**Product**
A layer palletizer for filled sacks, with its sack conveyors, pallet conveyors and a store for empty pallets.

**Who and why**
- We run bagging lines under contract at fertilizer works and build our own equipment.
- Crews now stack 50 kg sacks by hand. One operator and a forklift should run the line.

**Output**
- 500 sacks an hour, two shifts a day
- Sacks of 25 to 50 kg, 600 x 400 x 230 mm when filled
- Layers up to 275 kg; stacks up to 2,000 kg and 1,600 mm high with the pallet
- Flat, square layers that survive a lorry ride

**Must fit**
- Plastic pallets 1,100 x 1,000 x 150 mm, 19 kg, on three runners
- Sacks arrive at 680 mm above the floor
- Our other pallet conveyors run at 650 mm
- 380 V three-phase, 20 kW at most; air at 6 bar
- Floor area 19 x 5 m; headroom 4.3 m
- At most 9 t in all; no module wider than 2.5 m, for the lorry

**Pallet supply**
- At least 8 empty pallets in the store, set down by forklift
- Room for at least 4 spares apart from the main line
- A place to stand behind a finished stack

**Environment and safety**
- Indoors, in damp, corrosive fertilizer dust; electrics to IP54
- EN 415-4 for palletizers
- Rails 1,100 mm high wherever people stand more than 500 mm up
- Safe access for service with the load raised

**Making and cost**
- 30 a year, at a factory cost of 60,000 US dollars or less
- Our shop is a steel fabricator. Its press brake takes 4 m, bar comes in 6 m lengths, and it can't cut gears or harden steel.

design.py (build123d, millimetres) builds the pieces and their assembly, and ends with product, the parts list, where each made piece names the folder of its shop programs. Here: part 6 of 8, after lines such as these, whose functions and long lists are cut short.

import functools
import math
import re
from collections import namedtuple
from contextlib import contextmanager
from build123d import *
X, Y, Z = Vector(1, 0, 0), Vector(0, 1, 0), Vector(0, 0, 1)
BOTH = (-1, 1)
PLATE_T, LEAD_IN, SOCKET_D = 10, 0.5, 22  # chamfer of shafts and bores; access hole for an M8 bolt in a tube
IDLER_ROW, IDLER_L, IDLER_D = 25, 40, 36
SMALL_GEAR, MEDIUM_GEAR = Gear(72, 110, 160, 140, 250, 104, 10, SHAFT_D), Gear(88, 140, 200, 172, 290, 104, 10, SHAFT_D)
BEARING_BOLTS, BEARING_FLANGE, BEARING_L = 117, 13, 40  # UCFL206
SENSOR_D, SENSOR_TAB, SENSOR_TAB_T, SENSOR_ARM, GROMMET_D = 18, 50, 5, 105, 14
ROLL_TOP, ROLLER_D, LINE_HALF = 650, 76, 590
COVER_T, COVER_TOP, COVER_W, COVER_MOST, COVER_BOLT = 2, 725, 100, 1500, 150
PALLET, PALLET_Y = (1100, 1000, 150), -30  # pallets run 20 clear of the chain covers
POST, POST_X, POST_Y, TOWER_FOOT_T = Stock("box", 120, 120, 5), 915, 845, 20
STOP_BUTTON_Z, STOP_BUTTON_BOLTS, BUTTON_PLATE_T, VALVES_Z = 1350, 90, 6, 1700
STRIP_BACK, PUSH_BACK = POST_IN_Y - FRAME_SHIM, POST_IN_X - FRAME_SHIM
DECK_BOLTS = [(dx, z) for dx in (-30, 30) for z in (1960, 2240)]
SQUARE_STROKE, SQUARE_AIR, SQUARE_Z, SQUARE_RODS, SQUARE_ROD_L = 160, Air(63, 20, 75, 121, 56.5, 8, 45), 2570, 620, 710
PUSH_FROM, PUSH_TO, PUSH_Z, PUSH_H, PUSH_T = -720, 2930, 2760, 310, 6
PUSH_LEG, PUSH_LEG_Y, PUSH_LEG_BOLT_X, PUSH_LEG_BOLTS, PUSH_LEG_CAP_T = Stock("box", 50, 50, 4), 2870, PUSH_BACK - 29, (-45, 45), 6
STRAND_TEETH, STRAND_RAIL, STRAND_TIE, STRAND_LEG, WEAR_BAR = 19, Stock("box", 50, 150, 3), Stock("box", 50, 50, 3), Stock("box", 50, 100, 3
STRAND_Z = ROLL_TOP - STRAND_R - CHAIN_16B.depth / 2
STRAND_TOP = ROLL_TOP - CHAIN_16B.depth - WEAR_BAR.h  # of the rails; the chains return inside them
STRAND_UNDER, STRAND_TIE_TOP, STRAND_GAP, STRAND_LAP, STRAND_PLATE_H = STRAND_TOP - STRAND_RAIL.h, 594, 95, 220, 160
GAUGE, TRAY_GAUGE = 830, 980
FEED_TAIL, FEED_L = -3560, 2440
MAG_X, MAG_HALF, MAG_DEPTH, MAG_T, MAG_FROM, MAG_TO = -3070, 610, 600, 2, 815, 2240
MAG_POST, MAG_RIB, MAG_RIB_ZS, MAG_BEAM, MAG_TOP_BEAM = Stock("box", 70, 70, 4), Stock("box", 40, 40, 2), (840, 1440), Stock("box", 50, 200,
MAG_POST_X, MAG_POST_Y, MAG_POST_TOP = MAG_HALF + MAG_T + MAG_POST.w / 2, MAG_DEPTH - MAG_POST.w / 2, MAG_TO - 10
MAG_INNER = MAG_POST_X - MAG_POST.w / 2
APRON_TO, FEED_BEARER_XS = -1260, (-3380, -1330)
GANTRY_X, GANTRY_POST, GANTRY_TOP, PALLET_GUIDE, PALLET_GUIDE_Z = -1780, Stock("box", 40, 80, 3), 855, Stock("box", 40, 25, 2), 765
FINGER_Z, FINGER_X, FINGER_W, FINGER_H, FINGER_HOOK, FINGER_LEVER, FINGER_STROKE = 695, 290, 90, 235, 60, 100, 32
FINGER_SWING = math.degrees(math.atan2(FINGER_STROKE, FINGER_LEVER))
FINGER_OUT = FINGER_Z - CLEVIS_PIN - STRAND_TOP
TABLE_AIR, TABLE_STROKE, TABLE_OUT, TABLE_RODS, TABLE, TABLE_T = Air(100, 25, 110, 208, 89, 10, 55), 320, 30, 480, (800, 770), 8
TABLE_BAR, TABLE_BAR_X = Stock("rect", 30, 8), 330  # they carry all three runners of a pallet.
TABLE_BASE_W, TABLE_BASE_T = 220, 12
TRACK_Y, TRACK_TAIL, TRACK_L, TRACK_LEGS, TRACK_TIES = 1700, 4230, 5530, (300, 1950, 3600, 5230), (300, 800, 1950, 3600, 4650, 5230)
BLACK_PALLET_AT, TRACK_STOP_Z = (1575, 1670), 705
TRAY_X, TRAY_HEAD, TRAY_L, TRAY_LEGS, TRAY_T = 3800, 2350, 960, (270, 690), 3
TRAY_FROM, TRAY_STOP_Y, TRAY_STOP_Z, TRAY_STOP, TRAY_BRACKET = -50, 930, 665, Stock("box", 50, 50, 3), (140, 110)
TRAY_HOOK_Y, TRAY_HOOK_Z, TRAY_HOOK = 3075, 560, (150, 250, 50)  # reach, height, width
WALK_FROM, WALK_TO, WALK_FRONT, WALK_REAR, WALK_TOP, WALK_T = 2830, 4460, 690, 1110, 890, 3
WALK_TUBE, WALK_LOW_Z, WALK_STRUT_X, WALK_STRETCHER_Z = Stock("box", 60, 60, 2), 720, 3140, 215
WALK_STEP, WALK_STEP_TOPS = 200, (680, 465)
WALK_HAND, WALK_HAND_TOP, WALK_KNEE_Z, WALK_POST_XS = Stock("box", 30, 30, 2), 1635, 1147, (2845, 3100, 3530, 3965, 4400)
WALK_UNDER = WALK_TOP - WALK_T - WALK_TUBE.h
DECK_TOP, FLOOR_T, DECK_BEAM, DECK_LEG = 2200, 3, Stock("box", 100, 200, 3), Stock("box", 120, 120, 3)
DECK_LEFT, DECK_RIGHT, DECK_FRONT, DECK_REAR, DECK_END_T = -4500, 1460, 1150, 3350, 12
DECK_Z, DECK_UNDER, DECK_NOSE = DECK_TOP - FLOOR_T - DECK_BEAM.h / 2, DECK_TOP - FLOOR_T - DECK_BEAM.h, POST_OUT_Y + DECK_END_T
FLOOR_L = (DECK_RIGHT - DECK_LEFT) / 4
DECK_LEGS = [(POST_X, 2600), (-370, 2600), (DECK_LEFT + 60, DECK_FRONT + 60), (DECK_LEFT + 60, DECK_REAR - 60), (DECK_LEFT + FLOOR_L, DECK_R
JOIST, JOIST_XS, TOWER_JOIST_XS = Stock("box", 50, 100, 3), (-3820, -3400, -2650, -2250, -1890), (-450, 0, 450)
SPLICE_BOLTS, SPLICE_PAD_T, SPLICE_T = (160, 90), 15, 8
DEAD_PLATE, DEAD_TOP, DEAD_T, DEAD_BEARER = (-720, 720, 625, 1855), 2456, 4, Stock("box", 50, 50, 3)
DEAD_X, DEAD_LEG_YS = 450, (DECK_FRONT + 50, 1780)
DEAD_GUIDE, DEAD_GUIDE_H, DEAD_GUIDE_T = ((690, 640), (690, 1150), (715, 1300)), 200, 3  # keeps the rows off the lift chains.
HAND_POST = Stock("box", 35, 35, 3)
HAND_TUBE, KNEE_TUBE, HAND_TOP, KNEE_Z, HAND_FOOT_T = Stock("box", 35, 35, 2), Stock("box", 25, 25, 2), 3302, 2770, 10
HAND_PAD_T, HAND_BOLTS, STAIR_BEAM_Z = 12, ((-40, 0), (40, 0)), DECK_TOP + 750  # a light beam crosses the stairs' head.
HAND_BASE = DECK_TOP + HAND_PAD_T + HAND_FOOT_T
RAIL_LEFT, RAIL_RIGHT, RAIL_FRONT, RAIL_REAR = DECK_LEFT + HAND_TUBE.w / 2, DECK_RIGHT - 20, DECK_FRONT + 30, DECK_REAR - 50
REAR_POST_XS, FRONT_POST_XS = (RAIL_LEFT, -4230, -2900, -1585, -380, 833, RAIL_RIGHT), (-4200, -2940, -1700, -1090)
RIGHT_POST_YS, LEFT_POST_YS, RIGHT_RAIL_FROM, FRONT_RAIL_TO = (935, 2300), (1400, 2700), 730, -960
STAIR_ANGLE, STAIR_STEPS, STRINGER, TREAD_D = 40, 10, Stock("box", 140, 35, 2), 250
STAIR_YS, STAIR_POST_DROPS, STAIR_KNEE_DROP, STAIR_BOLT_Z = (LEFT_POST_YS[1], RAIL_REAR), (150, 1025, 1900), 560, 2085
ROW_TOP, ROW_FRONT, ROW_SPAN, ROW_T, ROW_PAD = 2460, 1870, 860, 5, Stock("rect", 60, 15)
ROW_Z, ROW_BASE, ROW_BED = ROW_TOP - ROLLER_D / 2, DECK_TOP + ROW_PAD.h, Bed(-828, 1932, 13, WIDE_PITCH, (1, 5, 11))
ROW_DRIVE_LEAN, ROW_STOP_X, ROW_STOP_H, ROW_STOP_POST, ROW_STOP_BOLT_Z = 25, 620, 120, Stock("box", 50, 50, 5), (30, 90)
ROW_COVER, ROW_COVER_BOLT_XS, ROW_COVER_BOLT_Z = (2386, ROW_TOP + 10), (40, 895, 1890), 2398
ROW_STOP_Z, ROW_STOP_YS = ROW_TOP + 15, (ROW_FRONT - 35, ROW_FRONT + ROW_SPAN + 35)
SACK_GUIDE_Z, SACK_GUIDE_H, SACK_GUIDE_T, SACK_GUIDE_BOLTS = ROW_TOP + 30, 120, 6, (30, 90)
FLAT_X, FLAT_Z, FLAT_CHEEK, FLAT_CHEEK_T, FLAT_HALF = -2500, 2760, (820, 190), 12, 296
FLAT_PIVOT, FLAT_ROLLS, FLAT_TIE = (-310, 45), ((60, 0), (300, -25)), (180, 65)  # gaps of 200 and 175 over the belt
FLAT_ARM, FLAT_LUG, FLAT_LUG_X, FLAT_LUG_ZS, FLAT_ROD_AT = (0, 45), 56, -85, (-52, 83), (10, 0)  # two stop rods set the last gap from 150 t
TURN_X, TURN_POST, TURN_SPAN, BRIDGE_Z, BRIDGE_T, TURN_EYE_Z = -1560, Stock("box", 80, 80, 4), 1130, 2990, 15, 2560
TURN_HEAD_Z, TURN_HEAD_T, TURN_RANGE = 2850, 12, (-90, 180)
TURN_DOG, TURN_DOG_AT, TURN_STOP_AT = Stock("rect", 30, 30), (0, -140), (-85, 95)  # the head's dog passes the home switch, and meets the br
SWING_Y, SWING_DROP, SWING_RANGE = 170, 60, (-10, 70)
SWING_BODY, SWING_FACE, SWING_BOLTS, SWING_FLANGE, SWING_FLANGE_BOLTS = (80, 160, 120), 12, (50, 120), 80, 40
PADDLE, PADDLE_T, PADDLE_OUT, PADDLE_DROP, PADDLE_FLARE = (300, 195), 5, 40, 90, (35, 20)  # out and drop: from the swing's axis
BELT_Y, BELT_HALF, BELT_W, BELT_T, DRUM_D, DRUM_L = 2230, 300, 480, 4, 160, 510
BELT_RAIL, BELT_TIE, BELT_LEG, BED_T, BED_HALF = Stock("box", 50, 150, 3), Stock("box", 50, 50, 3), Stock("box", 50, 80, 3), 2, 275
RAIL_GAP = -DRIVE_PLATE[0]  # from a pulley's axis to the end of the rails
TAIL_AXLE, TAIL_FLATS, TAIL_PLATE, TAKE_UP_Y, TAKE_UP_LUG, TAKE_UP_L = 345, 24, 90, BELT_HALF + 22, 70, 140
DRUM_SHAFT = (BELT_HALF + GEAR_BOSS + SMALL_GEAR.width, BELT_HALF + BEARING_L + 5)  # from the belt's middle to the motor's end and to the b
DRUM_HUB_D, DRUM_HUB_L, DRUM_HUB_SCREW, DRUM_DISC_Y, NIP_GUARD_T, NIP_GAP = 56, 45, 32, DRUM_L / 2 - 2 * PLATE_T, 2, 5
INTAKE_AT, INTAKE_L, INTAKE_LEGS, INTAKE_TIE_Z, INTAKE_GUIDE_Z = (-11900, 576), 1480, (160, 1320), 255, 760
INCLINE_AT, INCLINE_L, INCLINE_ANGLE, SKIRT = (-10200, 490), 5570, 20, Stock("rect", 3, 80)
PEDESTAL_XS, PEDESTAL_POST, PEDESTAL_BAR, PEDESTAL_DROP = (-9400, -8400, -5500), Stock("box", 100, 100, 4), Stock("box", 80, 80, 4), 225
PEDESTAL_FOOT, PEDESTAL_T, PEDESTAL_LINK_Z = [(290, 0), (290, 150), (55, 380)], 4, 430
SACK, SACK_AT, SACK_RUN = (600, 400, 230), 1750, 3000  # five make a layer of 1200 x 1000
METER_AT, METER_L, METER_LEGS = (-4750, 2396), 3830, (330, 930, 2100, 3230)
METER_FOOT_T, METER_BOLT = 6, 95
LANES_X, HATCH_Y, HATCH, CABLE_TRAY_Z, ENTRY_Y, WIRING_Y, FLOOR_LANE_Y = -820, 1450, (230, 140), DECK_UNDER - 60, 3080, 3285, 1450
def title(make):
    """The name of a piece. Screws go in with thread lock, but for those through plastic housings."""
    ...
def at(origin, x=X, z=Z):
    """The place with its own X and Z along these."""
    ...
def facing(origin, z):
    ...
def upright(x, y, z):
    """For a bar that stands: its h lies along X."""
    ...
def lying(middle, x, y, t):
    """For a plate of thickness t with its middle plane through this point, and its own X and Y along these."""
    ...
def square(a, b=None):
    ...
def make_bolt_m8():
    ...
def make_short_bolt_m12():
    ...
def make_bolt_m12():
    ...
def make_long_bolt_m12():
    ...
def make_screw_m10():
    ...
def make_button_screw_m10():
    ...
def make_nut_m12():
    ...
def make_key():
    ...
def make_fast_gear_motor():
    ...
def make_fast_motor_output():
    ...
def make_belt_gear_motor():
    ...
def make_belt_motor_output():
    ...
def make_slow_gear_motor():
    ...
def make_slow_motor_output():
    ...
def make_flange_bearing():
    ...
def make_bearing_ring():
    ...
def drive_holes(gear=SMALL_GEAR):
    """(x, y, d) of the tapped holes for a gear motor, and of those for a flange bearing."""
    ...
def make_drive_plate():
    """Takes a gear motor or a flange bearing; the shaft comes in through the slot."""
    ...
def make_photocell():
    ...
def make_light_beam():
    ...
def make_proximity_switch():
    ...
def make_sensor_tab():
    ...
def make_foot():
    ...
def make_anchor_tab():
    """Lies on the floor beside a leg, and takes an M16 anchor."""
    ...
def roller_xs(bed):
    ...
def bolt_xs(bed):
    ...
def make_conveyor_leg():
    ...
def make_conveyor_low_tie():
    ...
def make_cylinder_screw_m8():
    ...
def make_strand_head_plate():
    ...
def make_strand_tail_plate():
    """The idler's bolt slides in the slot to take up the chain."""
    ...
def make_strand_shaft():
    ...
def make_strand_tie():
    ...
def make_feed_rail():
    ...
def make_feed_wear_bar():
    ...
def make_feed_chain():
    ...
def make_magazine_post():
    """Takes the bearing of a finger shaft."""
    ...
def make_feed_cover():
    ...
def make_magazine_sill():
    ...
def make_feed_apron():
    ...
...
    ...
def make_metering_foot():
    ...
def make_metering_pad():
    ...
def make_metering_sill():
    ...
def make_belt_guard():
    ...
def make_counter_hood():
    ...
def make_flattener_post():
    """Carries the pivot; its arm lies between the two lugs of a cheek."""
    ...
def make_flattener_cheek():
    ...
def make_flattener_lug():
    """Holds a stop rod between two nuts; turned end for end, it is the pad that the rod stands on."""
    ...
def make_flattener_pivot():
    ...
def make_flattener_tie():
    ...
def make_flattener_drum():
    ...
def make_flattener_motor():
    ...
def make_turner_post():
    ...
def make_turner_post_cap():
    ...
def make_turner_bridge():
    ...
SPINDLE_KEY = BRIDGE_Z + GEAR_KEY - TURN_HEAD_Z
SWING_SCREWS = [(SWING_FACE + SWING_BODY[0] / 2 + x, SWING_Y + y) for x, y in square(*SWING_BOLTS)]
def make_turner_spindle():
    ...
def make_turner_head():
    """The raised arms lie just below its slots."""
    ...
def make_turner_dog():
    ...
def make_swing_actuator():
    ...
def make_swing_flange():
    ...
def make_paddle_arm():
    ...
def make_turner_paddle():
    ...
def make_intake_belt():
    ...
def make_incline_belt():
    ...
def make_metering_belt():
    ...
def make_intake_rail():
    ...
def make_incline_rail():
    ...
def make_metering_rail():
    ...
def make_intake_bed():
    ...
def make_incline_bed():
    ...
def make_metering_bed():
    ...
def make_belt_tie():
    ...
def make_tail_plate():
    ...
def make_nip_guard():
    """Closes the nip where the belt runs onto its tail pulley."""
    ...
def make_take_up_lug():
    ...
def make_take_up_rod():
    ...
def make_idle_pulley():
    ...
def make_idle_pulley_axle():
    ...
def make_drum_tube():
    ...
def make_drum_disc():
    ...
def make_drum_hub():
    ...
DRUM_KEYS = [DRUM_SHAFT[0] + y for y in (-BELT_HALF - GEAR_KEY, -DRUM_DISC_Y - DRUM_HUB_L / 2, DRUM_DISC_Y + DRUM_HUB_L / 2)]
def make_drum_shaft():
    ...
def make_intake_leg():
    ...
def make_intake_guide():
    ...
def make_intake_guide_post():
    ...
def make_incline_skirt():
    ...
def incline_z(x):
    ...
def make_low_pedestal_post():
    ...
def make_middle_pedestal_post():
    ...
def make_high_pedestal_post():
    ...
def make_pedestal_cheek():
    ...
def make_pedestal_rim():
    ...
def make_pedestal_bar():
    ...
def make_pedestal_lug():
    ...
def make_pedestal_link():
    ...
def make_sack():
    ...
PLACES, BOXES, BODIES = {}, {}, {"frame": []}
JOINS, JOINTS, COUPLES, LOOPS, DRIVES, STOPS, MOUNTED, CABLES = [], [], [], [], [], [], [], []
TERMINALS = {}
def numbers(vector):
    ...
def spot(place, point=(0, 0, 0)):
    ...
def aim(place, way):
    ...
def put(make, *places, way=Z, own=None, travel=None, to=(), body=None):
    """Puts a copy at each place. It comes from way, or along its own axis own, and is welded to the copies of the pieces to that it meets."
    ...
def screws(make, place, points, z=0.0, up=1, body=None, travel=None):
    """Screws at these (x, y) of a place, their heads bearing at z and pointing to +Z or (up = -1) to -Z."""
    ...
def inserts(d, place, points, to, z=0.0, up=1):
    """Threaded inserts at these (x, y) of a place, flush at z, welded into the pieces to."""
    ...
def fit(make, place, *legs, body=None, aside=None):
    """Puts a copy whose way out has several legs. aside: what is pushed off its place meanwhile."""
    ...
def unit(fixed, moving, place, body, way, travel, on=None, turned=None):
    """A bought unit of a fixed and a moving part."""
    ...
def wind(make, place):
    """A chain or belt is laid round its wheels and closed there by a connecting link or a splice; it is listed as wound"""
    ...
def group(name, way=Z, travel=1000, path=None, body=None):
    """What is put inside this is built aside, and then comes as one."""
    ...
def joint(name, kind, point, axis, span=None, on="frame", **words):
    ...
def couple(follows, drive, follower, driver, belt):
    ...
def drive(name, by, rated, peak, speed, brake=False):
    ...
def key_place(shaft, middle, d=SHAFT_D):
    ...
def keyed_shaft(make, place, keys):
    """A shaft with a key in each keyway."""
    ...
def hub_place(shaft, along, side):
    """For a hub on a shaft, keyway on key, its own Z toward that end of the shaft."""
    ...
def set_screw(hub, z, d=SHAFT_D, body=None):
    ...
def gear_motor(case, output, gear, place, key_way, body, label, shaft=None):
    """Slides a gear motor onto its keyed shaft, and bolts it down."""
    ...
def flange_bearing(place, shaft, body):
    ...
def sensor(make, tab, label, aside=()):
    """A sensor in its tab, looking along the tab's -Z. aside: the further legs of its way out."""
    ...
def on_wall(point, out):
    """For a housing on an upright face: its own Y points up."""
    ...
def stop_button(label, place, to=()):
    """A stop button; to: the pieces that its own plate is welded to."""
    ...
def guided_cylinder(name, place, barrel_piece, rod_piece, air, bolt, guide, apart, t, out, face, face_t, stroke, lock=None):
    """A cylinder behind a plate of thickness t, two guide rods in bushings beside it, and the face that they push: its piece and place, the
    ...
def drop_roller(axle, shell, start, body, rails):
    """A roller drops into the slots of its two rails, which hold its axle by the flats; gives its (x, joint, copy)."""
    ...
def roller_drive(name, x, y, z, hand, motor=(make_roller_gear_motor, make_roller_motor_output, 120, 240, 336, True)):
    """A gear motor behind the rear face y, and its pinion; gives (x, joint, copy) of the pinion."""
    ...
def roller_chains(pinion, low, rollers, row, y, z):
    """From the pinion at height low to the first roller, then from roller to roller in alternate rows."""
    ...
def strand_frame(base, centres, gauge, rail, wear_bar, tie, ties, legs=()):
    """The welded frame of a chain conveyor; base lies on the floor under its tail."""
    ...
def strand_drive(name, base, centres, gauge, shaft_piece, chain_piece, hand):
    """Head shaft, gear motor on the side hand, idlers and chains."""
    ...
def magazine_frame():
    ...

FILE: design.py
def lay_fingers(side, hand):
    """A shaft with two fingers, and the cylinder that swings it; drawn for the front, where +Y points in."""
    name, piston = f"{hand} fingers", f"{hand} finger cylinder"
    axis = at((MAG_X, side * MAG_POST_Y, FINGER_Z), X * -side)
    bearings = [axis * facing((end * MAG_INNER, 0, 0), X * -end) for end in BOTH]
    with group(name, Y * side, 300):
        shaft = put(make_finger_shaft, axis * Pos(4 - MAG_INNER, 0, 0), body=name)[0]
        lever = put(make_finger_lever, axis * at((-PLATE_T / 2, 0, 0), Y, X), own=Z, travel=MAG_HALF + 40, to=[make_finger_shaft], body=name)[0]
        put(make_finger, *[axis * Pos(end * FINGER_X - FINGER_W / 2, 0, 0) for end in BOTH], own=-Y, to=[make_finger_shaft], body=name)
        for place in bearings:
            JOINS.append([unit(make_flange_bearing, make_bearing_ring, place, name, -aim(place, Z), 70)[1], shaft, "clamp"])
    for place in bearings:
        screws(make_bolt_m12, place, drive_holes()[1], BEARING_FLANGE)
    seat = axis * Pos(0, -FINGER_LEVER, STRAND_TOP - FINGER_Z)
    with group(piston, -Z, 130):
        by = unit(make_finger_cylinder, make_finger_piston, seat, piston, Z, 100)
        clevis = put(make_rod_clevis, seat * Pos(0, 0, FINGER_OUT), body=piston)[0]
    screws(make_cylinder_screw_m8, seat, square(SQUARE_AIR.square), PLATE_T)
    JOINS.append([put(make_clevis_pin, seat * Pos(0, 0, FINGER_OUT), own=-X, body=piston)[0], clevis, "clamp"])
    joint(piston, "slide", spot(seat), Z, (0, FINGER_STROKE))
    joint(name, "hinge", spot(axis), aim(axis, -X), (0, round(FINGER_SWING, 2)))
    LOOPS.append({"between": [name, piston], "type": "slot", "at": numbers(spot(axis, (0, -FINGER_LEVER, 0))), "axis": numbers(X), "along": numbers(Y)})
    drive(piston, by, 1800, 1870, 100)
    TERMINALS[piston] = (spot(seat, (0, 0, -SQUARE_AIR.length - FINGER_STROKE)), -Z)


def lay_magazine():
    base, table = Pos(FEED_TAIL, 0, 0), at((MAG_X, 0, STRAND_TIE_TOP), Y)
    apron_y, tab = MAG_DEPTH - MAG_BEAM.w / 2, Pos(GANTRY_X + MAG_RIB.w / 2 + SENSOR_TAB / 2, 300, GANTRY_TOP - 15)
    with group("magazine", -Y, 2000):
        strand_frame(base, FEED_L, GAUGE, make_feed_rail, make_feed_wear_bar, make_strand_tie, [MAG_X - FEED_TAIL + side * (TABLE_BASE_W - STRAND_TIE.w) / 2 for side in BOTH] + [1500, 2100])
        put(make_lift_table_base, table, to=[make_strand_tie])
        put(make_feed_cover, Pos(0, 0, STRAND_TIE_TOP), travel=60, to=[make_strand_tie, make_feed_rail])
        magazine_frame()
        put(make_sill_bearer, at((FEED_BEARER_XS[0], -MAG_DEPTH, STRAND_UNDER - STRAND_LEG.h / 2), Y), way=-Z, to=[make_feed_rail, make_magazine_sill])
        for side in BOTH:
            put(make_finger_cylinder_shelf, at((MAG_X, side * (MAG_POST_Y + FINGER_LEVER), STRAND_TOP), X * -side), to=[make_magazine_sill])
            put(make_feed_apron, Pos(MAG_X + MAG_POST_X + MAG_POST.w / 2, side * apron_y, STRAND_UNDER + MAG_BEAM.h / 2), way=X, travel=100, to=[make_magazine_post])
            put(make_conveyor_leg, upright(FEED_BEARER_XS[1], side * apron_y, PLATE_T), way=-Z, to=[make_feed_apron])
            MOUNTED.extend(put(make_foot, at((FEED_BEARER_XS[1], side * apron_y, 0), X * -side), way=-Z, to=[make_conveyor_leg]))
            put(make_gantry_post, upright(GANTRY_X, side * (MAG_DEPTH + GANTRY_POST.w / 2), STRAND_Z), way=Y * side, to=[make_feed_apron])
        put(make_pallet_guide, Pos(GANTRY_X - GANTRY_POST.h / 2, PALLET_GUIDE.w / 2 - MAG_DEPTH, PALLET_GUIDE_Z), to=[make_gantry_post])
        put(make_steering_guide_leg, upright(APRON_TO - MAG_RIB.w, apron_y, STRAND_UNDER + MAG_BEAM.h), to=[make_feed_apron])
        put(make_steering_guide, Pos(0, 0, PALLET_GUIDE_Z), travel=150, to=[make_gantry_post, make_steering_guide_leg])
        put(make_feed_bearer, at((FEED_BEARER_XS[1], STRAND_LEG.w - MAG_DEPTH, STRAND_UNDER - STRAND_LEG.h / 2), Y), way=X, travel=130, to=[make_feed_rail, make_conveyor_leg])
        put(make_gantry_bar, at((GANTRY_X, -MAG_DEPTH, GANTRY_TOP - MAG_RIB.h / 2), Y), to=[make_gantry_post])
        put(make_sensor_tab, tab, to=[make_gantry_bar])
        sensor(make_photocell, tab, "pallet fed")
        stop_button("stop at the magazine", on_wall((MAG_X - MAG_POST_X - MAG_POST.w / 2, -MAG_POST_Y, STOP_BUTTON_Z), -X), [make_magazine_post])
        strand_drive("pallet feed", base, FEED_L, GAUGE, make_strand_shaft, make_feed_chain, 1)
        top = table * Pos(-TABLE[1] / 2, 0, TABLE_OUT + TABLE_T)
        face = (make_lift_table, top, (make_lift_table_bar, [top * Pos(0, side * TABLE_BAR_X, TABLE_BAR.h / 2) for side in BOTH]))
        by = guided_cylinder("lift table", table, make_lift_table_cylinder, make_lift_table_piston, TABLE_AIR, make_screw_m10, make_lift_table_rod, TABLE_RODS, TABLE_BASE_T, TABLE_OUT, face, TABLE_T, TABLE_STROKE)
        joint("lift table", "slide", spot(table), Z, (0, TABLE_STROKE))
        drive("lift table", by, 4500, 4700, 100, brake=True)
        for side, hand in zip(BOTH, ("front", "rear")):
            lay_fingers(side, hand)


def lay_tracks():
    base = at((TRACK_TAIL, TRACK_Y, 0), -X)
    with group("rear track", Y, 2000):
        strand_frame(base, TRACK_L, GAUGE, make_track_rail, make_track_wear_bar, make_strand_tie, TRACK_TIES, TRACK_LEGS)
        for end, x, way, holder in (("tail", 0, -1, make_strand_tail_plate), ("head", TRACK_L, 1, make_strand_head_plate)):
            stop, half = base * Pos(x, 0, TRACK_STOP_Z), GAUGE / 2 + IDLER_ROW
            put(make_track_stop_lug, *[stop * lying((0, side * (half + PLATE_T / 2), 0), X * way, Z, PLATE_T) for side in BOTH], to=[holder])
            put(make_tray_tie, stop * at((0, (STRAND_RAIL.w - TRAY_GAUGE) / 2, 0), Y), to=[make_track_stop_lug])
            tab = stop * at((0, 0, (STRAND_TIE.h + SENSOR_TAB) / 2), Y, X * way)
            put(make_sensor_tab, tab, to=[make_tray_tie])
            sensor(make_photocell, tab, f"pallet at the track's {end}")
        strand_drive("rear track", base, TRACK_L, GAUGE, make_strand_shaft, make_track_chain, -1)
    put(make_black_pallet, Pos(*BLACK_PALLET_AT, ROLL_TOP), body="black pallet")
    clear = (PALLET[0] + TRAY_STOP.w) / 2
    joint("black pallet", "slide", (*BLACK_PALLET_AT, ROLL_TOP), X, (TRACK_TAIL - TRACK_L + clear - BLACK_PALLET_AT[0], TRACK_TAIL - clear - BLACK_PALLET_AT[0]), loose=True)

    base, tail = at((TRAY_X, TRAY_HEAD, 0), Y), at((TRAY_X, TRAY_HEAD + TRAY_L, 0), -Y)
    bracket = base * at((TRAY_STOP_Y + TRAY_STOP.w, -40, TRAY_STOP_Z + TRAY_STOP.h + TRAY_BRACKET[1] / 2), Y, X)
    with group("tray conveyor"):
        strand_frame(tail, TRAY_L, TRAY_GAUGE, make_tray_rail, make_tray_wear_bar, make_tray_tie, TRAY_LEGS, TRAY_LEGS)
        put(make_tray_guide_bracket, lying((TRAY_X + (TRAY_GAUGE + STRAND_RAIL.w) / 2, TRAY_HOOK_Y, TRAY_HOOK_Z), X, Z, PLATE_T), way=X, to=[make_tray_rail])
        strand_drive("tray conveyor", tail, TRAY_L, TRAY_GAUGE, make_tray_shaft, make_tray_chain, -1)
        put(make_tray, base * at((0, (TRAY_GAUGE - STRAND_RAIL.w - 10) / 2, 0), -Y), to=[make_tray_tie])  # stitched in once the idlers are on, and touched up
        put(make_tray_stop, base * at((TRAY_STOP_Y + TRAY_STOP.w / 2, -TRAY_GAUGE / 2 - IDLER_ROW, TRAY_STOP_Z + TRAY_STOP.h / 2), Y), to=[make_tray])
        put(make_tray_sensor_bracket, bracket, to=[make_tray_stop])
        sensor(make_photocell, bracket, "pallet on the tray")


def lay_walkway():
    half = WALK_TUBE.w / 2
    ys, ends, upper, lower = (WALK_FRONT + half, WALK_REAR - half), (WALK_FROM + half, WALK_TO - half), *(top - WALK_T for top in WALK_STEP_TOPS)
    noses, across = (WALK_TO + WALK_STEP - half, WALK_TO + 2 * WALK_STEP - half), lambda x, z: at((x, WALK_FRONT + WALK_TUBE.w, z - half), Y)
    uprights = [make_walkway_leg, make_upper_step_post, make_lower_step_post]
    with group("walkway", travel=1200):
        put(make_walkway_leg, *[upright(x, y, 0) for x in ends for y in ys])
        put(make_lower_step_post, *[upright(noses[1], y, 0) for y in ys])
        MOUNTED.extend(put(make_anchor_tab, *[at((x, y - side * half, 0), X * -side) for x in ends for side, y in zip(BOTH, ys)], own=Y, to=uprights))
        for side, y in zip(BOTH, ys):
            put(make_walkway_beam, *[Pos(WALK_FROM + WALK_TUBE.w, y, z) for z in (WALK_UNDER + half, WALK_LOW_Z)], way=Y * side, to=uprights)
            put(make_walkway_strut, upright(WALK_STRUT_X, y, WALK_LOW_Z + half), way=Y * side, to=[make_walkway_beam])
            put(make_lower_step_beam, *[Pos(WALK_TO, y, z) for z in (lower - half, WALK_STRETCHER_Z)], way=Y * side, to=uprights)
            put(make_upper_step_post, upright(noses[0], y, lower), to=[make_lower_step_beam])
            put(make_upper_step_beam, Pos(WALK_TO, y, upper - half), way=Y * side, to=uprights)
        put(make_walkway_cross_beam, *[across(x, WALK_TOP - WALK_T) for x in ends], across(noses[0], upper), across(noses[1], lower), to=uprights)
        put(make_walkway_plate, Pos(0, 0, WALK_TOP - WALK_T), to=[make_walkway_beam, make_walkway_cross_beam])
        put(make_step_plate, Pos(WALK_TO, 0, upper), Pos(WALK_TO + WALK_STEP, 0, lower), to=[make_upper_step_beam, make_lower_step_beam, make_walkway_cross_beam])
        x, y = WALK_POST_XS[0], WALK_REAR - WALK_HAND.w / 2
        put(make_walkway_post, *[upright(px, y, WALK_TOP) for px in WALK_POST_XS], upright(x, WALK_FRONT + WALK_HAND.w / 2, WALK_TOP), travel=60, to=[make_walkway_plate])
        on_posts = [make_walkway_post]
        put(make_walkway_handrail, Pos(x - WALK_HAND.w / 2, y, WALK_HAND_TOP - WALK_HAND.h / 2), to=on_posts)
        put(make_walkway_handrail, Pos(x - WALK_HAND.w / 2, y + WALK_HAND.w, WALK_KNEE_Z), way=Y, to=on_posts)
        put(make_walkway_end_rail, at((x, WALK_FRONT, WALK_HAND_TOP - WALK_HAND.h / 2), Y), to=[*on_posts, make_walkway_handrail])
        put(make_walkway_end_rail, at((x - WALK_HAND.w, WALK_FRONT + WALK_HAND.w / 2, WALK_KNEE_Z), Y), way=-X, to=on_posts)


FLOOR_PLATES = [make_floor_plate, make_hatch_floor_plate, make_small_floor_plate]
TURN_EYE_TAB = at((TURN_X - (TURN_POST.h + SENSOR_TAB) / 2, BELT_Y + TURN_SPAN / 2, TURN_EYE_Z), X, Y)


def foot_screws(*pads):
    for pad in pads:
        for point in HAND_BOLTS:
            fit(make_button_screw_m10, pad * Pos(*point, HAND_PAD_T + HAND_FOOT_T), aim(pad, Z) * 50, aim(pad, -Y) * 100)

def splice_bolts(pad):
    screws(make_short_bolt_m12, pad, square(*SPLICE_BOLTS), SPLICE_PAD_T + SPLICE_T)


LEG_PADS = [at((x, y, DECK_UNDER), Y if x < DECK_LEFT + DECK_LEG.w else X, -Z) for x, y in DECK_LEGS]
STAIR_PADS = [at((DECK_LEFT, y - side * (STRINGER.h / 2 + SPLICE_HALF), STAIR_BOLT_Z), Y, -X) for side, y in zip(BOTH, STAIR_YS)]
DEAD_PADS = [Pos(side * DEAD_X, y, DECK_TOP) for side in BOTH for y in DEAD_LEG_YS]
METER_PADS = [at((METER_AT[0] + x, BELT_Y + side * (BELT_HALF - BELT_RAIL.w / 2), DECK_TOP), X * side) for x in METER_LEGS for side in BOTH]
RAIL_POSTS = dict(rear=[(x, RAIL_REAR) for x in REAR_POST_XS], front=[(x, RAIL_FRONT) for x in FRONT_POST_XS], right=[(RAIL_RIGHT, y) for y in RIGHT_POST_YS], left=[(RAIL_LEFT, y) for y in LEFT_POST_YS])
RAIL_PADS = {name: [at((x, y, DECK_TOP), Y if x in (RAIL_LEFT, RAIL_RIGHT) else X) for x, y in posts] for name, posts in RAIL_POSTS.items()}
SACK_GUIDE_SCREWS = at((PUSH_LEG.h / 2 - PUSH_LEG_BOLT_X, PUSH_LEG_Y, SACK_GUIDE_Z), Z, X), [(z, 0) for z in SACK_GUIDE_BOLTS]


def deck_frame():
    wide = DECK_BEAM.w
    beams = [make_deck_rear_beam, make_deck_front_beam, make_deck_cross_beam, make_deck_long_cross_beam, make_deck_middle_beam, make_deck_stub_beam]
    put(make_deck_rear_beam, Pos(DECK_LEFT + FLOOR_T, DECK_REAR - wide / 2, DECK_Z))
    put(make_deck_long_cross_beam, *[at((x, DECK_NOSE, DECK_Z), Y) for x in (-POST_X, POST_X, DECK_RIGHT - wide / 2)], to=beams)
    put(make_deck_front_beam, Pos(DECK_LEFT, DECK_FRONT + wide / 2, DECK_Z), to=beams)
    put(make_deck_cross_beam, *[at((x, DECK_FRONT + wide, DECK_Z), Y) for x in (DECK_LEFT + wide / 2, DECK_LEFT + FLOOR_L, DECK_LEFT + 2 * FLOOR_L)], to=beams)
    put(make_deck_middle_beam, *[Pos(wide / 2 - POST_X, y, DECK_Z) for y in (DECK_FRONT + wide / 2, DECK_LEGS[0][1])], to=beams)
    put(make_deck_stub_beam, Pos(POST_X + wide / 2, DECK_NOSE + wide / 2, DECK_Z), to=beams)
    joist_z = DECK_TOP - FLOOR_T - JOIST.h / 2
    for joist, xs, y in ((make_deck_joist, JOIST_XS, DECK_FRONT + wide), (make_deck_front_joist, TOWER_JOIST_XS, DECK_FRONT + wide), (make_deck_rear_joist, TOWER_JOIST_XS, DECK_LEGS[0][1] + wide / 2)):
        put(joist, *[at((x, y, joist_z), Y) for x in xs], to=beams)
    put(make_deck_end_plate, *[at((side * POST_X, DECK_NOSE, 0), X, -Y) for side in BOTH], way=-Y, to=[make_deck_long_cross_beam])
    put(make_deck_beam_cap, at((DECK_RIGHT - wide / 2, DECK_NOSE, DECK_Z), X, -Y), *[at((x, DECK_REAR - wide / 2, DECK_Z), Y * side, X * side) for x, side in ((DECK_LEFT + FLOOR_T, -1), (DECK_RIGHT, 1))], own=Z, to=beams[:1] + beams[3:4])
    put(make_splice_pad, *LEG_PADS, *STAIR_PADS, own=Z, to=beams)
    put(make_cable_tray, at((LANES_X - 10 + HATCH[0], DECK_FRONT + wide / 2, CABLE_TRAY_Z), Y), way=-Z, to=beams)
    for k in range(4):
        put(make_hatch_floor_plate if k == 2 else make_floor_plate, Pos(DECK_LEFT + k * FLOOR_L, 0, DECK_TOP - FLOOR_T), to=[make_deck_rear_beam, make_deck_front_beam, make_deck_middle_beam, make_deck_joist, make_deck_front_joist, make_deck_rear_joist])
    put(make_small_floor_plate, Pos(0, 0, DECK_TOP - FLOOR_T), to=[make_deck_stub_beam])
    put(make_handrail_pad, *DEAD_PADS, *sum(RAIL_PADS.values(), []), to=FLOOR_PLATES)
    put(make_metering_pad, *METER_PADS, to=FLOOR_PLATES)
    put(make_pusher_leg, *[upright(side * PUSH_LEG_BOLT_X, PUSH_LEG_Y, DECK_TOP) for side in BOTH], to=FLOOR_PLATES)
    inserts(8, *SACK_GUIDE_SCREWS, [make_pusher_leg])
    put(make_pusher_leg_cap, *[Pos(side * PUSH_LEG_BOLT_X, PUSH_LEG_Y, PUSH_Z - PUSH_LEG_CAP_T) for side in BOTH], to=[make_pusher_leg])
    put(make_row_table_pad, *[at((ROW_BED.start + x, ROW_FRONT, DECK_TOP + ROW_PAD.h / 2), Y) for x in bolt_xs(ROW_BED)], travel=400, to=FLOOR_PLATES)
    put(make_row_stop_post, *[upright(ROW_STOP_X + PLATE_T + ROW_STOP_POST.h / 2, y, DECK_TOP) for y in ROW_STOP_YS], to=FLOOR_PLATES)
    inserts(10, at((ROW_STOP_X + PLATE_T, 0, ROW_STOP_Z), Y, X), [(y, z) for y in ROW_STOP_YS for z in ROW_STOP_BOLT_Z], [make_row_stop_post], up=-1)
    put(make_turner_post, *[upright(TURN_X, BELT_Y + side * TURN_SPAN / 2, DECK_TOP) for side in BOTH], to=FLOOR_PLATES)
    put(make_turner_post_cap, *[Pos(TURN_X, BELT_Y + side * TURN_SPAN / 2, BRIDGE_Z - BRIDGE_T) for side in BOTH], to=[make_turner_post])
    put(make_sensor_tab, TURN_EYE_TAB, way=-X, to=[make_turner_post])
    stop_button("stop on the deck", on_wall((TURN_X - TURN_POST.h / 2, BELT_Y + TURN_SPAN / 2, BRIDGE_Z - 110), -X), [make_turner_post])


def deck_legs():
    for k, (pad, (x, y)) in enumerate(zip(LEG_PADS, DECK_LEGS)):
        with group(f"deck leg {k + 1}", -Z, 60):
            MOUNTED.extend(put(make_deck_foot, Pos(x, y, 0)))
            put(make_deck_leg, upright(x, y, DECK_END_T), travel=60, to=[make_deck_foot])
            put(make_splice_plate, pad * Pos(0, 0, SPLICE_PAD_T), to=[make_deck_leg])
        splice_bolts(pad)


def dead_plate_table():
    with group("dead plate", travel=500):
        put(make_handrail_foot, *[pad * Pos(0, 0, HAND_PAD_T) for pad in DEAD_PADS])
        put(make_dead_plate_leg, *[pad * upright(0, 0, HAND_BASE - DECK_TOP) for pad in DEAD_PADS], to=[make_handrail_foot])
        put(make_dead_plate_bearer, *[at((side * DEAD_X, STRIP_BACK + 20, DEAD_TOP - DEAD_T - DEAD_BEARER.h / 2), Y) for side in BOTH], to=[make_dead_plate_leg])
        put(make_dead_plate, Pos(0, 0, DEAD_TOP - DEAD_T), to=[make_dead_plate_bearer])
        put(make_dead_plate_guide, at((0, 0, DEAD_TOP), Z, Y), at((0, 0, DEAD_TOP + DEAD_GUIDE_H), -Z, Y), to=[make_dead_plate])
    foot_screws(*DEAD_PADS)


def deck_handrails():
    """Four flat panels; the right one is screwed to a cleat on the rear one's corner post."""
    hands = dict(rear=make_rear_handrail, front=make_front_handrail, right=make_right_handrail, left=make_left_handrail)
    knees = dict(rear=make_rear_knee_rail, front=make_front_knee_rail, right=make_right_knee_rail, left=make_left_knee_rail)
    cleat = at((RAIL_RIGHT, RAIL_REAR - HAND_POST.w / 2 - HAND_FOOT[1], HAND_TOP - HAND_TUBE.h), Y, -Z)
    tabs = {name: at((RAIL_LEFT + (HAND_POST.w + SENSOR_TAB) / 2, y, STAIR_BEAM_Z), X, Y * side) for name, side, y in zip(("left", "rear"), BOTH, STAIR_YS)}
    for name, ((x, y), way, _, side) in RAIL_RUNS.items():
        with group(f"{name} handrail", path=[Z * 30, Z.cross(way) * side * 300]):
            put(make_handrail_foot, *[pad * Pos(0, 0, HAND_PAD_T) for pad in RAIL_PADS[name]])
            put(make_handrail_post, *[upright(*post, HAND_BASE) for post in RAIL_POSTS[name]], travel=60, to=[make_handrail_foot])
            put(hands[name], at((x, y, HAND_TOP - HAND_TUBE.h / 2), way), to=[make_handrail_post])
            start = at((x, RIGHT_POST_YS[0] - HAND_TUBE.w / 2 if name == "right" else y, KNEE_Z), way)
            put(knees[name], start * Pos(0, side * (HAND_TUBE.w + KNEE_TUBE.w) / 2, 0), own=Y * side, to=[make_handrail_post])
            if name == "rear":
                put(make_handrail_foot, cleat * Pos(0, 0, HAND_PAD_T), way=-Y, to=[make_handrail_post])
            if name == "right":
                put(make_handrail_pad, cleat, way=-Z, to=[hands[name]])
            if name in tabs:
                put(make_sensor_tab, tabs[name], way=X, to=[make_handrail_post])
        foot_screws(*RAIL_PADS[name])
    foot_screws(cleat)
    sensor(make_light_beam, tabs["left"], "beam sender")
    sensor(make_light_beam, tabs["rear"], "beam receiver")


def deck_stairs():
    rise, slope = DECK_TOP / (STAIR_STEPS + 1), Vector(STAIR_COS, 0, STAIR_SIN)
    on_line = lambda y, top, drop: Vector(DECK_LEFT, y, top) - slope * (drop / STAIR_SIN)
    with group("stairs", -X, 300):
        put(make_stair_stringer, *[at(on_line(y, STRINGER_TOP, STRINGER_TOP), slope, -Y) for y in STAIR_YS])
        put(make_splice_plate, *[pad * Pos(0, 0, SPLICE_PAD_T) for pad in STAIR_PADS], way=X, travel=60, to=[make_stair_stringer])
        tabs = [at(on_line(y - side * STRINGER.h / 2, STRINGER_TOP, STRINGER_TOP), X * -side) for side, y in zip(BOTH, STAIR_YS)]
        MOUNTED.extend(put(make_anchor_tab, *tabs, own=Y, to=[make_stair_stringer]))
        treads = [on_line(STAIR_YS[0] + STRINGER.h / 2, STRINGER_TOP, STRINGER_TOP - rise * (k + 1) + 15) + Vector(TREAD_D / 2, 0, 15) for k in range(STAIR_STEPS)]
        put(make_stair_tread, *[at(point, Y) for point in treads], way=-X, to=[make_stair_stringer])
        for side, y in zip(BOTH, STAIR_YS):
            put(make_stair_post, *[at(on_line(y, STRINGER_TOP + STRINGER.w / 2 / STAIR_COS, drop), Z, -Y) for drop in STAIR_POST_DROPS], travel=60, to=[make_stair_stringer])
            put(make_stair_handrail, at(on_line(y, STAIR_HAND_TOP, STAIR_POST_DROPS[-1] + 120), slope, -Y), way=-X, travel=100, to=[make_stair_post])
            knee = on_line(y + side * (HAND_POST.w + HAND_TUBE.w) / 2, STAIR_HAND_TOP - STAIR_KNEE_DROP, STAIR_POST_DROPS[-1] + 120)
            put(make_stair_handrail, at(knee, slope, -Y), way=Y * side, to=[make_stair_post])
    for pad in STAIR_PADS:
        splice_bolts(pad)


def lay_row_table():
    rear = ROW_FRONT + ROW_SPAN
    cover_bolts = facing((ROW_BED.start, rear, ROW_COVER_BOLT_Z), Y), [(x, 0) for x in ROW_COVER_BOLT_XS]
    with group("row table", travel=700):
        rails = put(make_row_rear_rail, at((ROW_BED.start + ROW_BED.length, rear, ROW_BASE), -X))
        inserts(10, facing((ROW_DRIVE[0], rear, ROW_DRIVE[1]), Y), drive_holes()[0], [make_row_rear_rail])
        inserts(8, *cover_bolts, [make_row_rear_rail])
        pinion = roller_drive("row table", ROW_DRIVE[0], rear, ROW_DRIVE[1], 1, (make_row_gear_motor, make_row_motor_output, 53, 106, 760))
    rails += put(make_row_front_rail, Pos(ROW_BED.start, ROW_FRONT, ROW_BASE), travel=700)
    screws(make_bolt_m8, Pos(ROW_BED.start, ROW_FRONT, ROW_BASE), [(x, y) for x in bolt_xs(ROW_BED) for y in (36, ROW_SPAN - 36)], ROW_T, travel=320)
    rollers = [drop_roller(make_row_roller_axle, make_row_roller, (ROW_BED.start + x, ROW_FRONT, ROW_Z), f"row roller {k + 1}", rails) for k, x in enumerate(roller_xs(ROW_BED))]
    roller_chains(pinion, ROW_DRIVE[1], rollers, 0, rear, ROW_Z)
    put(make_row_chain_cover, Pos(ROW_BED.start, rear, 0))
    screws(make_bolt_m8, *cover_bolts, COVER_T)
    stop = at((ROW_STOP_X, 0, ROW_STOP_Z), Y, X)
    put(make_row_stop, stop, travel=260)
    screws(make_button_screw_m10, stop, [(y, z) for y in ROW_STOP_YS for z in ROW_STOP_BOLT_Z], up=-1)
    put(make_sack_guide, at((0, 0, SACK_GUIDE_Z), Z, Y), way=X, travel=60)
    screws(make_bolt_m8, *SACK_GUIDE_SCREWS, SACK_GUIDE_T)


def paddles(angle):
    return {"front paddle": angle, "rear paddle": angle}


def lay_turner():
    middle, bridge = Pos(TURN_X, BELT_Y, 0), BRIDGE_Z + BRIDGE_T
    with group("turner unit", travel=900):
        put(make_turner_bridge, middle * Pos(0, 0, BRIDGE_Z))
        put(make_turner_dog, middle * at((*TURN_STOP_AT, BRIDGE_Z - TURN_DOG.h / 2), Y), way=-Z, to=[make_turner_bridge])
        sensor(make_proximity_switch, middle * Pos(*TURN_DOG_AT, bridge - SENSOR_TAB_T), "turner home")
        flange_bearing(middle * facing((0, 0, BRIDGE_Z), -Z), f"{title(make_turner_spindle)}-1", "turner")
        line = middle * at((0, 0, TURN_HEAD_Z + TURN_HEAD_T), Z, X)
        with group("turner head", -Z, 450, body="turner"):
            put(make_turner_head, middle * Pos(0, 0, TURN_HEAD_Z))
            spindle = put(make_turner_spindle, line, to=[make_turner_head])[0]
            put(make_turner_dog, middle * upright(*TURN_DOG_AT, TURN_HEAD_Z + TURN_HEAD_T), to=[make_turner_head])
            for side, hand in zip(BOTH, ("front", "rear")):
                name, place = f"{hand} paddle", middle * at((0, 0, TURN_HEAD_Z), X * side)
                by = unit(make_swing_actuator, make_swing_flange, place, name, -Z, 150)
                screws(make_cylinder_screw_m8, place, SWING_SCREWS, TURN_HEAD_T)
                hub = place * at((-PLATE_T / 2, SWING_Y, -SWING_DROP), Y, X)
                with group(name, -Z, 200, body=name):
                    put(make_paddle_arm, hub)
                    put(make_turner_paddle, place * at((0, SWING_Y + PADDLE_OUT, -SWING_DROP - PADDLE_DROP), -Z, Y), way=-Z, to=[make_paddle_arm])
                screws(make_cylinder_screw_m8, hub, square(SWING_FLANGE_BOLTS), up=-1, body=name)
                joint(name, "hinge", spot(hub), X * side, SWING_RANGE, on="turner")
                drive(name, by, 48, 50, 180)
        put(make_key, key_place(line, SPINDLE_KEY), own=Z, body="turner")
        by = gear_motor(make_slow_gear_motor, make_slow_motor_output, SMALL_GEAR, middle * at((0, 0, bridge), Y), X, "turner", "turner", spindle)
    screws(make_long_bolt_m12, middle, square(132, TURN_SPAN), bridge)
    joint("turner", "hinge", (TURN_X, BELT_Y, BRIDGE_Z), Z, TURN_RANGE)
    drive("turner", by, 190, 380, 150, brake=True)


FLATTENER = Pos(FLAT_X, BELT_Y, FLAT_Z)


def lay_flattener():
    (x, z), inner = FLAT_PIVOT, FLAT_HALF - FLAT_CHEEK_T
    lugs = [FLATTENER * Pos(FLAT_LUG_X, side * (FLAT_HALF + FLAT_LUG / 2), 0) for side in BOTH]

    def cheek(side, hand, lug):
        bearing = FLATTENER * at((x, side * inner, z), Z, Y * -side)
        with group(f"{hand} flattener cheek", Y * side, 100):
            put(make_flattener_cheek, FLATTENER * lying((0, side * (inner + FLAT_CHEEK_T / 2), 0), X, Z, FLAT_CHEEK_T))
            put(make_flattener_lug, *[lug * Pos(0, 0, height) for height in FLAT_LUG_ZS], way=Y * side, to=[make_flattener_cheek])
            rod = put(make_take_up_rod, lug * Pos(*FLAT_ROD_AT, FLAT_ARM[1] + FLAT_CHEEK_T + TAKE_UP_L))[0]
            screws(make_nut_m12, lug, [FLAT_ROD_AT], FLAT_LUG_ZS[1] + FLAT_CHEEK_T, travel=130)
            screws(make_nut_m12, lug, [FLAT_ROD_AT], FLAT_LUG_ZS[1], up=-1, travel=40)
            ring = unit(make_flange_bearing, make_bearing_ring, bearing, "frame", Y * -side, 70)[1]
            screws(make_bolt_m12, bearing, drive_holes()[1], BEARING_FLANGE)
        JOINS.append([ring, pivot, "clamp"])
        put(make_long_bolt_m12, FLATTENER * facing((FLAT_TIE[0], side * FLAT_HALF, FLAT_TIE[1]), Y * side), own=Z)
        return rod

    with group("flattener", path=[Z * 10, X * 110, Z * 400], body="flattener"):
        put(make_flattener_tie, FLATTENER * at((FLAT_TIE[0], -inner, FLAT_TIE[1]), Y))
        pivot = put(make_flattener_pivot, FLATTENER * at((x, -BELT_HALF, z), Y), body="frame")[0]
        cheek(1, "rear", lugs[1])
        for k, (along, up) in enumerate(FLAT_ROLLS):
            name, place = f"flattener roll {k + 1}", FLATTENER * Pos(along, 0, up)
            drive(name, unit(make_flattener_motor, make_flattener_drum, place, name, -Y, 100), 38, 76, 336)
            joint(name, "hinge", spot(place), -Y, on="flattener")
            TERMINALS[name] = (spot(place, (0, FLAT_HALF + 2, 0)), Y)
        rod = cheek(-1, "front", lugs[0])
    put(make_long_bolt_m12, *[FLATTENER * facing((x, side * (BELT_HALF + PLATE_T), z), Y * side) for side in BOTH], own=Z)
    corner = Vector(FLAT_LUG_X + FLAT_LUG / 2 - x, FLAT_LUG_ZS[0] + FLAT_CHEEK_T - z)  # of the lower lug, which meets the post's arm
    lift = math.degrees(math.asin((FLAT_ARM[0] - z) / corner.length) - math.atan2(corner.Y, corner.X))
    joint("flattener", "hinge", spot(FLATTENER, (x, 0, z)), -Y, (0, round(lift, 2)), holds_by="load")
    STOPS.append({"joint": "flattener", "at": 0, "between": [rod, f"{title(make_flattener_lug)}-1"]})


def lay_deck():
    base = Pos(METER_AT[0], BELT_Y, METER_AT[1])
    counter = Pos(-4080, BELT_Y - BELT_HALF - 3, METER_AT[1] + 40) * at((150, 0, 0), -X)
    with group("deck", Y, 2600):
        deck_frame()
        deck_legs()
        with group("metering frame", travel=1300):
            sole = HAND_PAD_T + METER_FOOT_T
            belt_frame(base, METER_L, make_metering_rail, make_metering_bed, 2, 4)
            put(make_metering_leg, *[pad * upright(0, 0, sole) for pad in METER_PADS], way=-Z, to=[make_metering_rail])
            put(make_metering_foot, *[pad * Pos(0, 0, HAND_PAD_T) for pad in METER_PADS], way=-Z, to=[make_metering_leg])
            put(make_metering_sill, Pos(METER_AT[0] + METER_LEGS[0] - BELT_LEG.h / 2, BELT_Y - BELT_HALF - BELT_TIE.w / 2, DECK_TOP + sole + BELT_TIE.h / 2), way=-Y, to=[make_metering_leg])
            put(make_belt_guard, at((-4140, BELT_Y - BELT_HALF - 45, 2345), X, Y), way=-Y, to=[make_metering_rail])
            put(make_counter_hood, counter, way=-Y, to=[make_metering_rail])
            for side in BOTH:
                put(make_flattener_post, FLATTENER * lying((0, side * (BELT_HALF + PLATE_T / 2), 0), X, Z, PLATE_T), way=Y * side, to=[make_metering_rail])
                put(make_flattener_lug, FLATTENER * at((FLAT_LUG_X, side * (BELT_HALF + FLAT_LUG / 2), FLAT_ARM[1]), -X), to=[make_flattener_post])
        put(make_bolt_m8, *[pad * Pos(0, METER_BOLT, sole) for pad in METER_PADS])
        sensor(make_photocell, TURN_EYE_TAB, "sack at the turner")
        belt_drive("metering belt", base, METER_L, make_metering_belt, (make_belt_gear_motor, make_belt_motor_output, SMALL_GEAR), (120, 240, 336), 1)
        lay_row_table()
        put(make_hatch_grommet, Pos(LANES_X - 10 + HATCH[0] / 2, HATCH_Y - HATCH[1] / 2, DECK_TOP))
        dead_plate_table()
        eye = counter * facing((75, 0, 110), Y)
        put(make_photocell, eye, own=Z, travel=40)
        TERMINALS["sack counter"] = (spot(eye, (0, 0, 40)), aim(eye, Z))
        lay_flattener()
        lay_turner()
        deck_handrails()
        deck_stairs()
    for side in BOTH:
        put(make_bolt_m12, *[facing((side * POST_X + dx, DECK_NOSE, z), Y) for dx, z in DECK_BOLTS], own=Z, travel=120)
        screws(make_bolt_m8, Pos(side * PUSH_LEG_BOLT_X, PUSH_LEG_Y, PUSH_Z), [(0, dy) for dy in PUSH_LEG_BOLTS], -PUSH_LEG_CAP_T, up=-1)


def belt_frame(base, centres, rail, bed, beds, ties):
    """Rails, ties, slider bed and end plates of a belt conveyor, welded."""
    inner = BELT_HALF - BELT_RAIL.w
    put(rail, *[base * Pos(RAIL_GAP, side * (BELT_HALF - BELT_RAIL.w / 2), 0) for side in BOTH])
    put(make_belt_tie, *[base * at((RAIL_GAP + 80 + k * (centres - 2 * RAIL_GAP - 160) / (ties - 1), -inner, 0), Y) for k in range(ties)], own=Z, travel=130, to=[rail])
    put(bed, *[base * Pos(k * (centres / 2 - RAIL_GAP), 0, BELT_RAIL.h / 2) for k in range(beds)], own=Z, to=[rail])
    for side in BOTH:
        put(make_drive_plate, base * at((centres, side * BELT_HALF, 0), X, Y * -side), own=X, travel=40, to=[rail])
        put(make_tail_plate, base * at((0, side * BELT_HALF, 0), X, Y * -side), own=-X, travel=40, to=[rail])
        lug = base * at((TAKE_UP_LUG, side * TAKE_UP_Y, 0), Z * -side, X)
        put(make_take_up_lug, lug, own=Y)
        JOINS.append([f"{title(make_take_up_lug)}-{len(PLACES[title(make_take_up_lug)])}", f"{title(make_tail_plate)}-{len(PLACES[title(make_tail_plate)])}", "weld"])
    guard = put(make_nip_guard, base * Pos(-TAIL_PLATE, 0, 0), own=-Z)[0]
    JOINS.extend([guard, f"{title(make_tail_plate)}-{len(PLACES[title(make_tail_plate)]) - k}", "weld"] for k in (0, 1))


def belt_drive(name, base, centres, belt, motor, rating, hand=-1):
    """Drive drum, gear motor on the side hand, tail pulley with its take-ups, and the belt."""
    line, head = base * at((centres, hand * DRUM_SHAFT[0], 0), Y * -hand, -Z), base * Pos(centres, 0, 0)
    with group(f"{name} drum", aim(base, X), 250, body=name):
        drum = put(make_drum_tube, head * at((0, -DRUM_L / 2, 0), Y))[0]
        ends = [head * facing((0, side * DRUM_DISC_Y, 0), Y * side) for side in BOTH]
        put(make_drum_disc, *ends, own=Z, travel=60, to=[make_drum_tube])
        hubs = [hub_place(line, DRUM_SHAFT[0] + side * DRUM_DISC_Y, side) for side in BOTH]
        put(make_drum_hub, *hubs, own=Z, to=[make_drum_disc])
        with group(f"{name} shaft", -aim(line, X), 900):
            shaft = keyed_shaft(make_drum_shaft, line, DRUM_KEYS)
        for hub in hubs:
            set_screw(hub, DRUM_HUB_SCREW)
    flange_bearing(head * facing((0, -hand * BELT_HALF, 0), Y * -hand), shaft, name)
    by = gear_motor(*motor, head * at((0, hand * BELT_HALF, 0), -X, Y * hand), aim(base, -Z), name, name, shaft)
    joint(name, "hinge", spot(head), Y)
    drive(name, by, *rating)
    rods = [base * facing((-25, side * TAKE_UP_Y, 0), -X) for side in BOTH]
    with group(f"{name} tail", aim(base, -X), 250):
        pulley = unit(make_idle_pulley_axle, make_idle_pulley, base, f"{name} tail pulley", Z, 200)[1]
        put(make_take_up_rod, *rods, own=Z)
        put(make_nut_m12, *[rod * facing((0, 0, -25 - TAKE_UP_LUG), Z) for rod in rods], own=-Z, travel=80)
    put(make_nut_m12, *[rod * facing((0, 0, -25 - TAKE_UP_LUG - PLATE_T), -Z) for rod in rods], own=Z, travel=60)
    joint(f"{name} tail pulley", "hinge", spot(base), Y)
    couple(f"{name} tail pulley", name, pulley, drum, wind(belt, base))


def lay_infeed():
    small, medium = (make_belt_gear_motor, make_belt_motor_output, SMALL_GEAR), (make_fast_gear_motor, make_fast_motor_output, MEDIUM_GEAR)
    base, rail_y = Pos(INTAKE_AT[0], BELT_Y, INTAKE_AT[1]), BELT_HALF - BELT_RAIL.w / 2
    with group("intake"):
        belt_frame(base, INTAKE_L, make_intake_rail, make_intake_bed, 1, 2)
        feet = [(INTAKE_AT[0] + x, BELT_Y + side * rail_y, side) for x in INTAKE_LEGS for side in BOTH]
        put(make_intake_leg, *[upright(x, y, PLATE_T) for x, y, _ in feet], way=-Z, to=[make_intake_rail])
        MOUNTED.extend(put(make_foot, *[at((x, y, 0), X * -side) for x, y, side in feet], way=-Z, to=[make_intake_leg]))
        for x, y, side in feet[:2]:
            put(make_conveyor_low_tie, Pos(x + BELT_LEG.h / 2, y, INTAKE_TIE_Z), way=Y * side, to=[make_intake_leg])
        put(make_intake_guide_post, *[upright(x, y + side * 11, INTAKE_AT[1] + BELT_RAIL.h / 2) for x, y, side in feet], to=[make_intake_rail])
        put(make_intake_guide, *[at((INTAKE_AT[0] + INTAKE_L / 2 - side * (INTAKE_L + 60) / 2, BELT_Y + side * (rail_y - 1), INTAKE_GUIDE_Z - 37), X * side) for side in BOTH], to=[make_intake_guide_post])
        belt_drive("intake", base, INTAKE_L, make_intake_belt, small, (120, 240, 336), 1)
        stop_button("stop at the intake", on_wall((INTAKE_AT[0] + 400, BELT_Y + BELT_HALF, INTAKE_AT[1] + 130), Y), [make_intake_rail])

    base = Pos(INCLINE_AT[0], BELT_Y, INCLINE_AT[1]) * Rot(0, -INCLINE_ANGLE, 0)
    with group("incline"):
        belt_frame(base, INCLINE_L, make_incline_rail, make_incline_bed, 2, 5)
        put(make_incline_skirt, *[base * Pos(RAIL_GAP, side * (BELT_HALF - 7), (BELT_RAIL.h + SKIRT.h) / 2) for side in BOTH], own=Z, to=[make_incline_rail])
        posts = (make_low_pedestal_post, make_middle_pedestal_post, make_high_pedestal_post)
        for x, post in zip(PEDESTAL_XS, posts):
            z = incline_z(x) - PEDESTAL_DROP
            put(make_pedestal_lug, *[at((x, BELT_Y + side * BELT_HALF, z), X * -side, Y * side) for side in BOTH], own=Z, to=[make_incline_rail])
            put(make_pedestal_bar, at((x, BELT_Y - BELT_HALF, z), Y), way=-Z, to=[make_pedestal_lug])
            put(post, upright(x, BELT_Y, 130), way=-Z, travel=60, to=[make_pedestal_bar])
            put(make_pedestal_cheek, *[at((x + side * PEDESTAL_POST.h / 2, BELT_Y, 0), Y * side, X * side) for side in BOTH], own=Z, to=[post])
            MOUNTED.extend(put(make_anchor_tab, *[at((x - PEDESTAL_POST.h / 2 - PEDESTAL_T, BELT_Y + side * 220, 0), Y) for side in BOTH], own=Y, to=[make_pedestal_cheek]))
            put(make_pedestal_rim, *[at((x - side * PEDESTAL_POST.h / 2, BELT_Y, 0), X * side) for side in BOTH], own=Y, to=[make_pedestal_cheek])
        put(make_pedestal_link, Pos(PEDESTAL_XS[0] + PEDESTAL_POST.h / 2, BELT_Y, PEDESTAL_LINK_Z + 12), way=-Y, travel=400, to=posts)
        belt_drive("incline", base, INCLINE_L, make_incline_belt, medium, (150, 255, 360, True))
    on_belt = base * Pos(SACK_AT, 0, DRUM_D / 2 + BELT_T)
    put(make_sack, on_belt, own=Z, body="sack")
    joint("sack", "slide", spot(on_belt), aim(base, X), (0, SACK_RUN), loose=True)


def run_cable(d, points, finish="black rubber", ends=()):
    """A cable through corner points, with bends of four diameters' radius. ends: through-points on a moving body, before the first corner."""
    points = [p for p, before in zip(points, [None, *points]) if before is None or (p - before).length > 1]
    through = list(ends)
    for k, (a, b) in enumerate(zip(points, points[1:])):
        way, back = (b - a).normalized(), min(4 * d, (b - a).length / 2.1)
        through += [["frame", numbers(a + way * (back if k else 0)), numbers(way)], ["frame", numbers(b - way * (back if k < len(points) - 2 else 0)), numbers(way)]]
    CABLES.append({"d": d, "finish": finish, "through": through})


def corners_from(start, moves):
    """Each move is (axis, where to along it)."""
    points = [Vector(start)]
    for axis, value in moves:
        points.append(points[-1] + axis * (value - points[-1].dot(axis)))
    return points
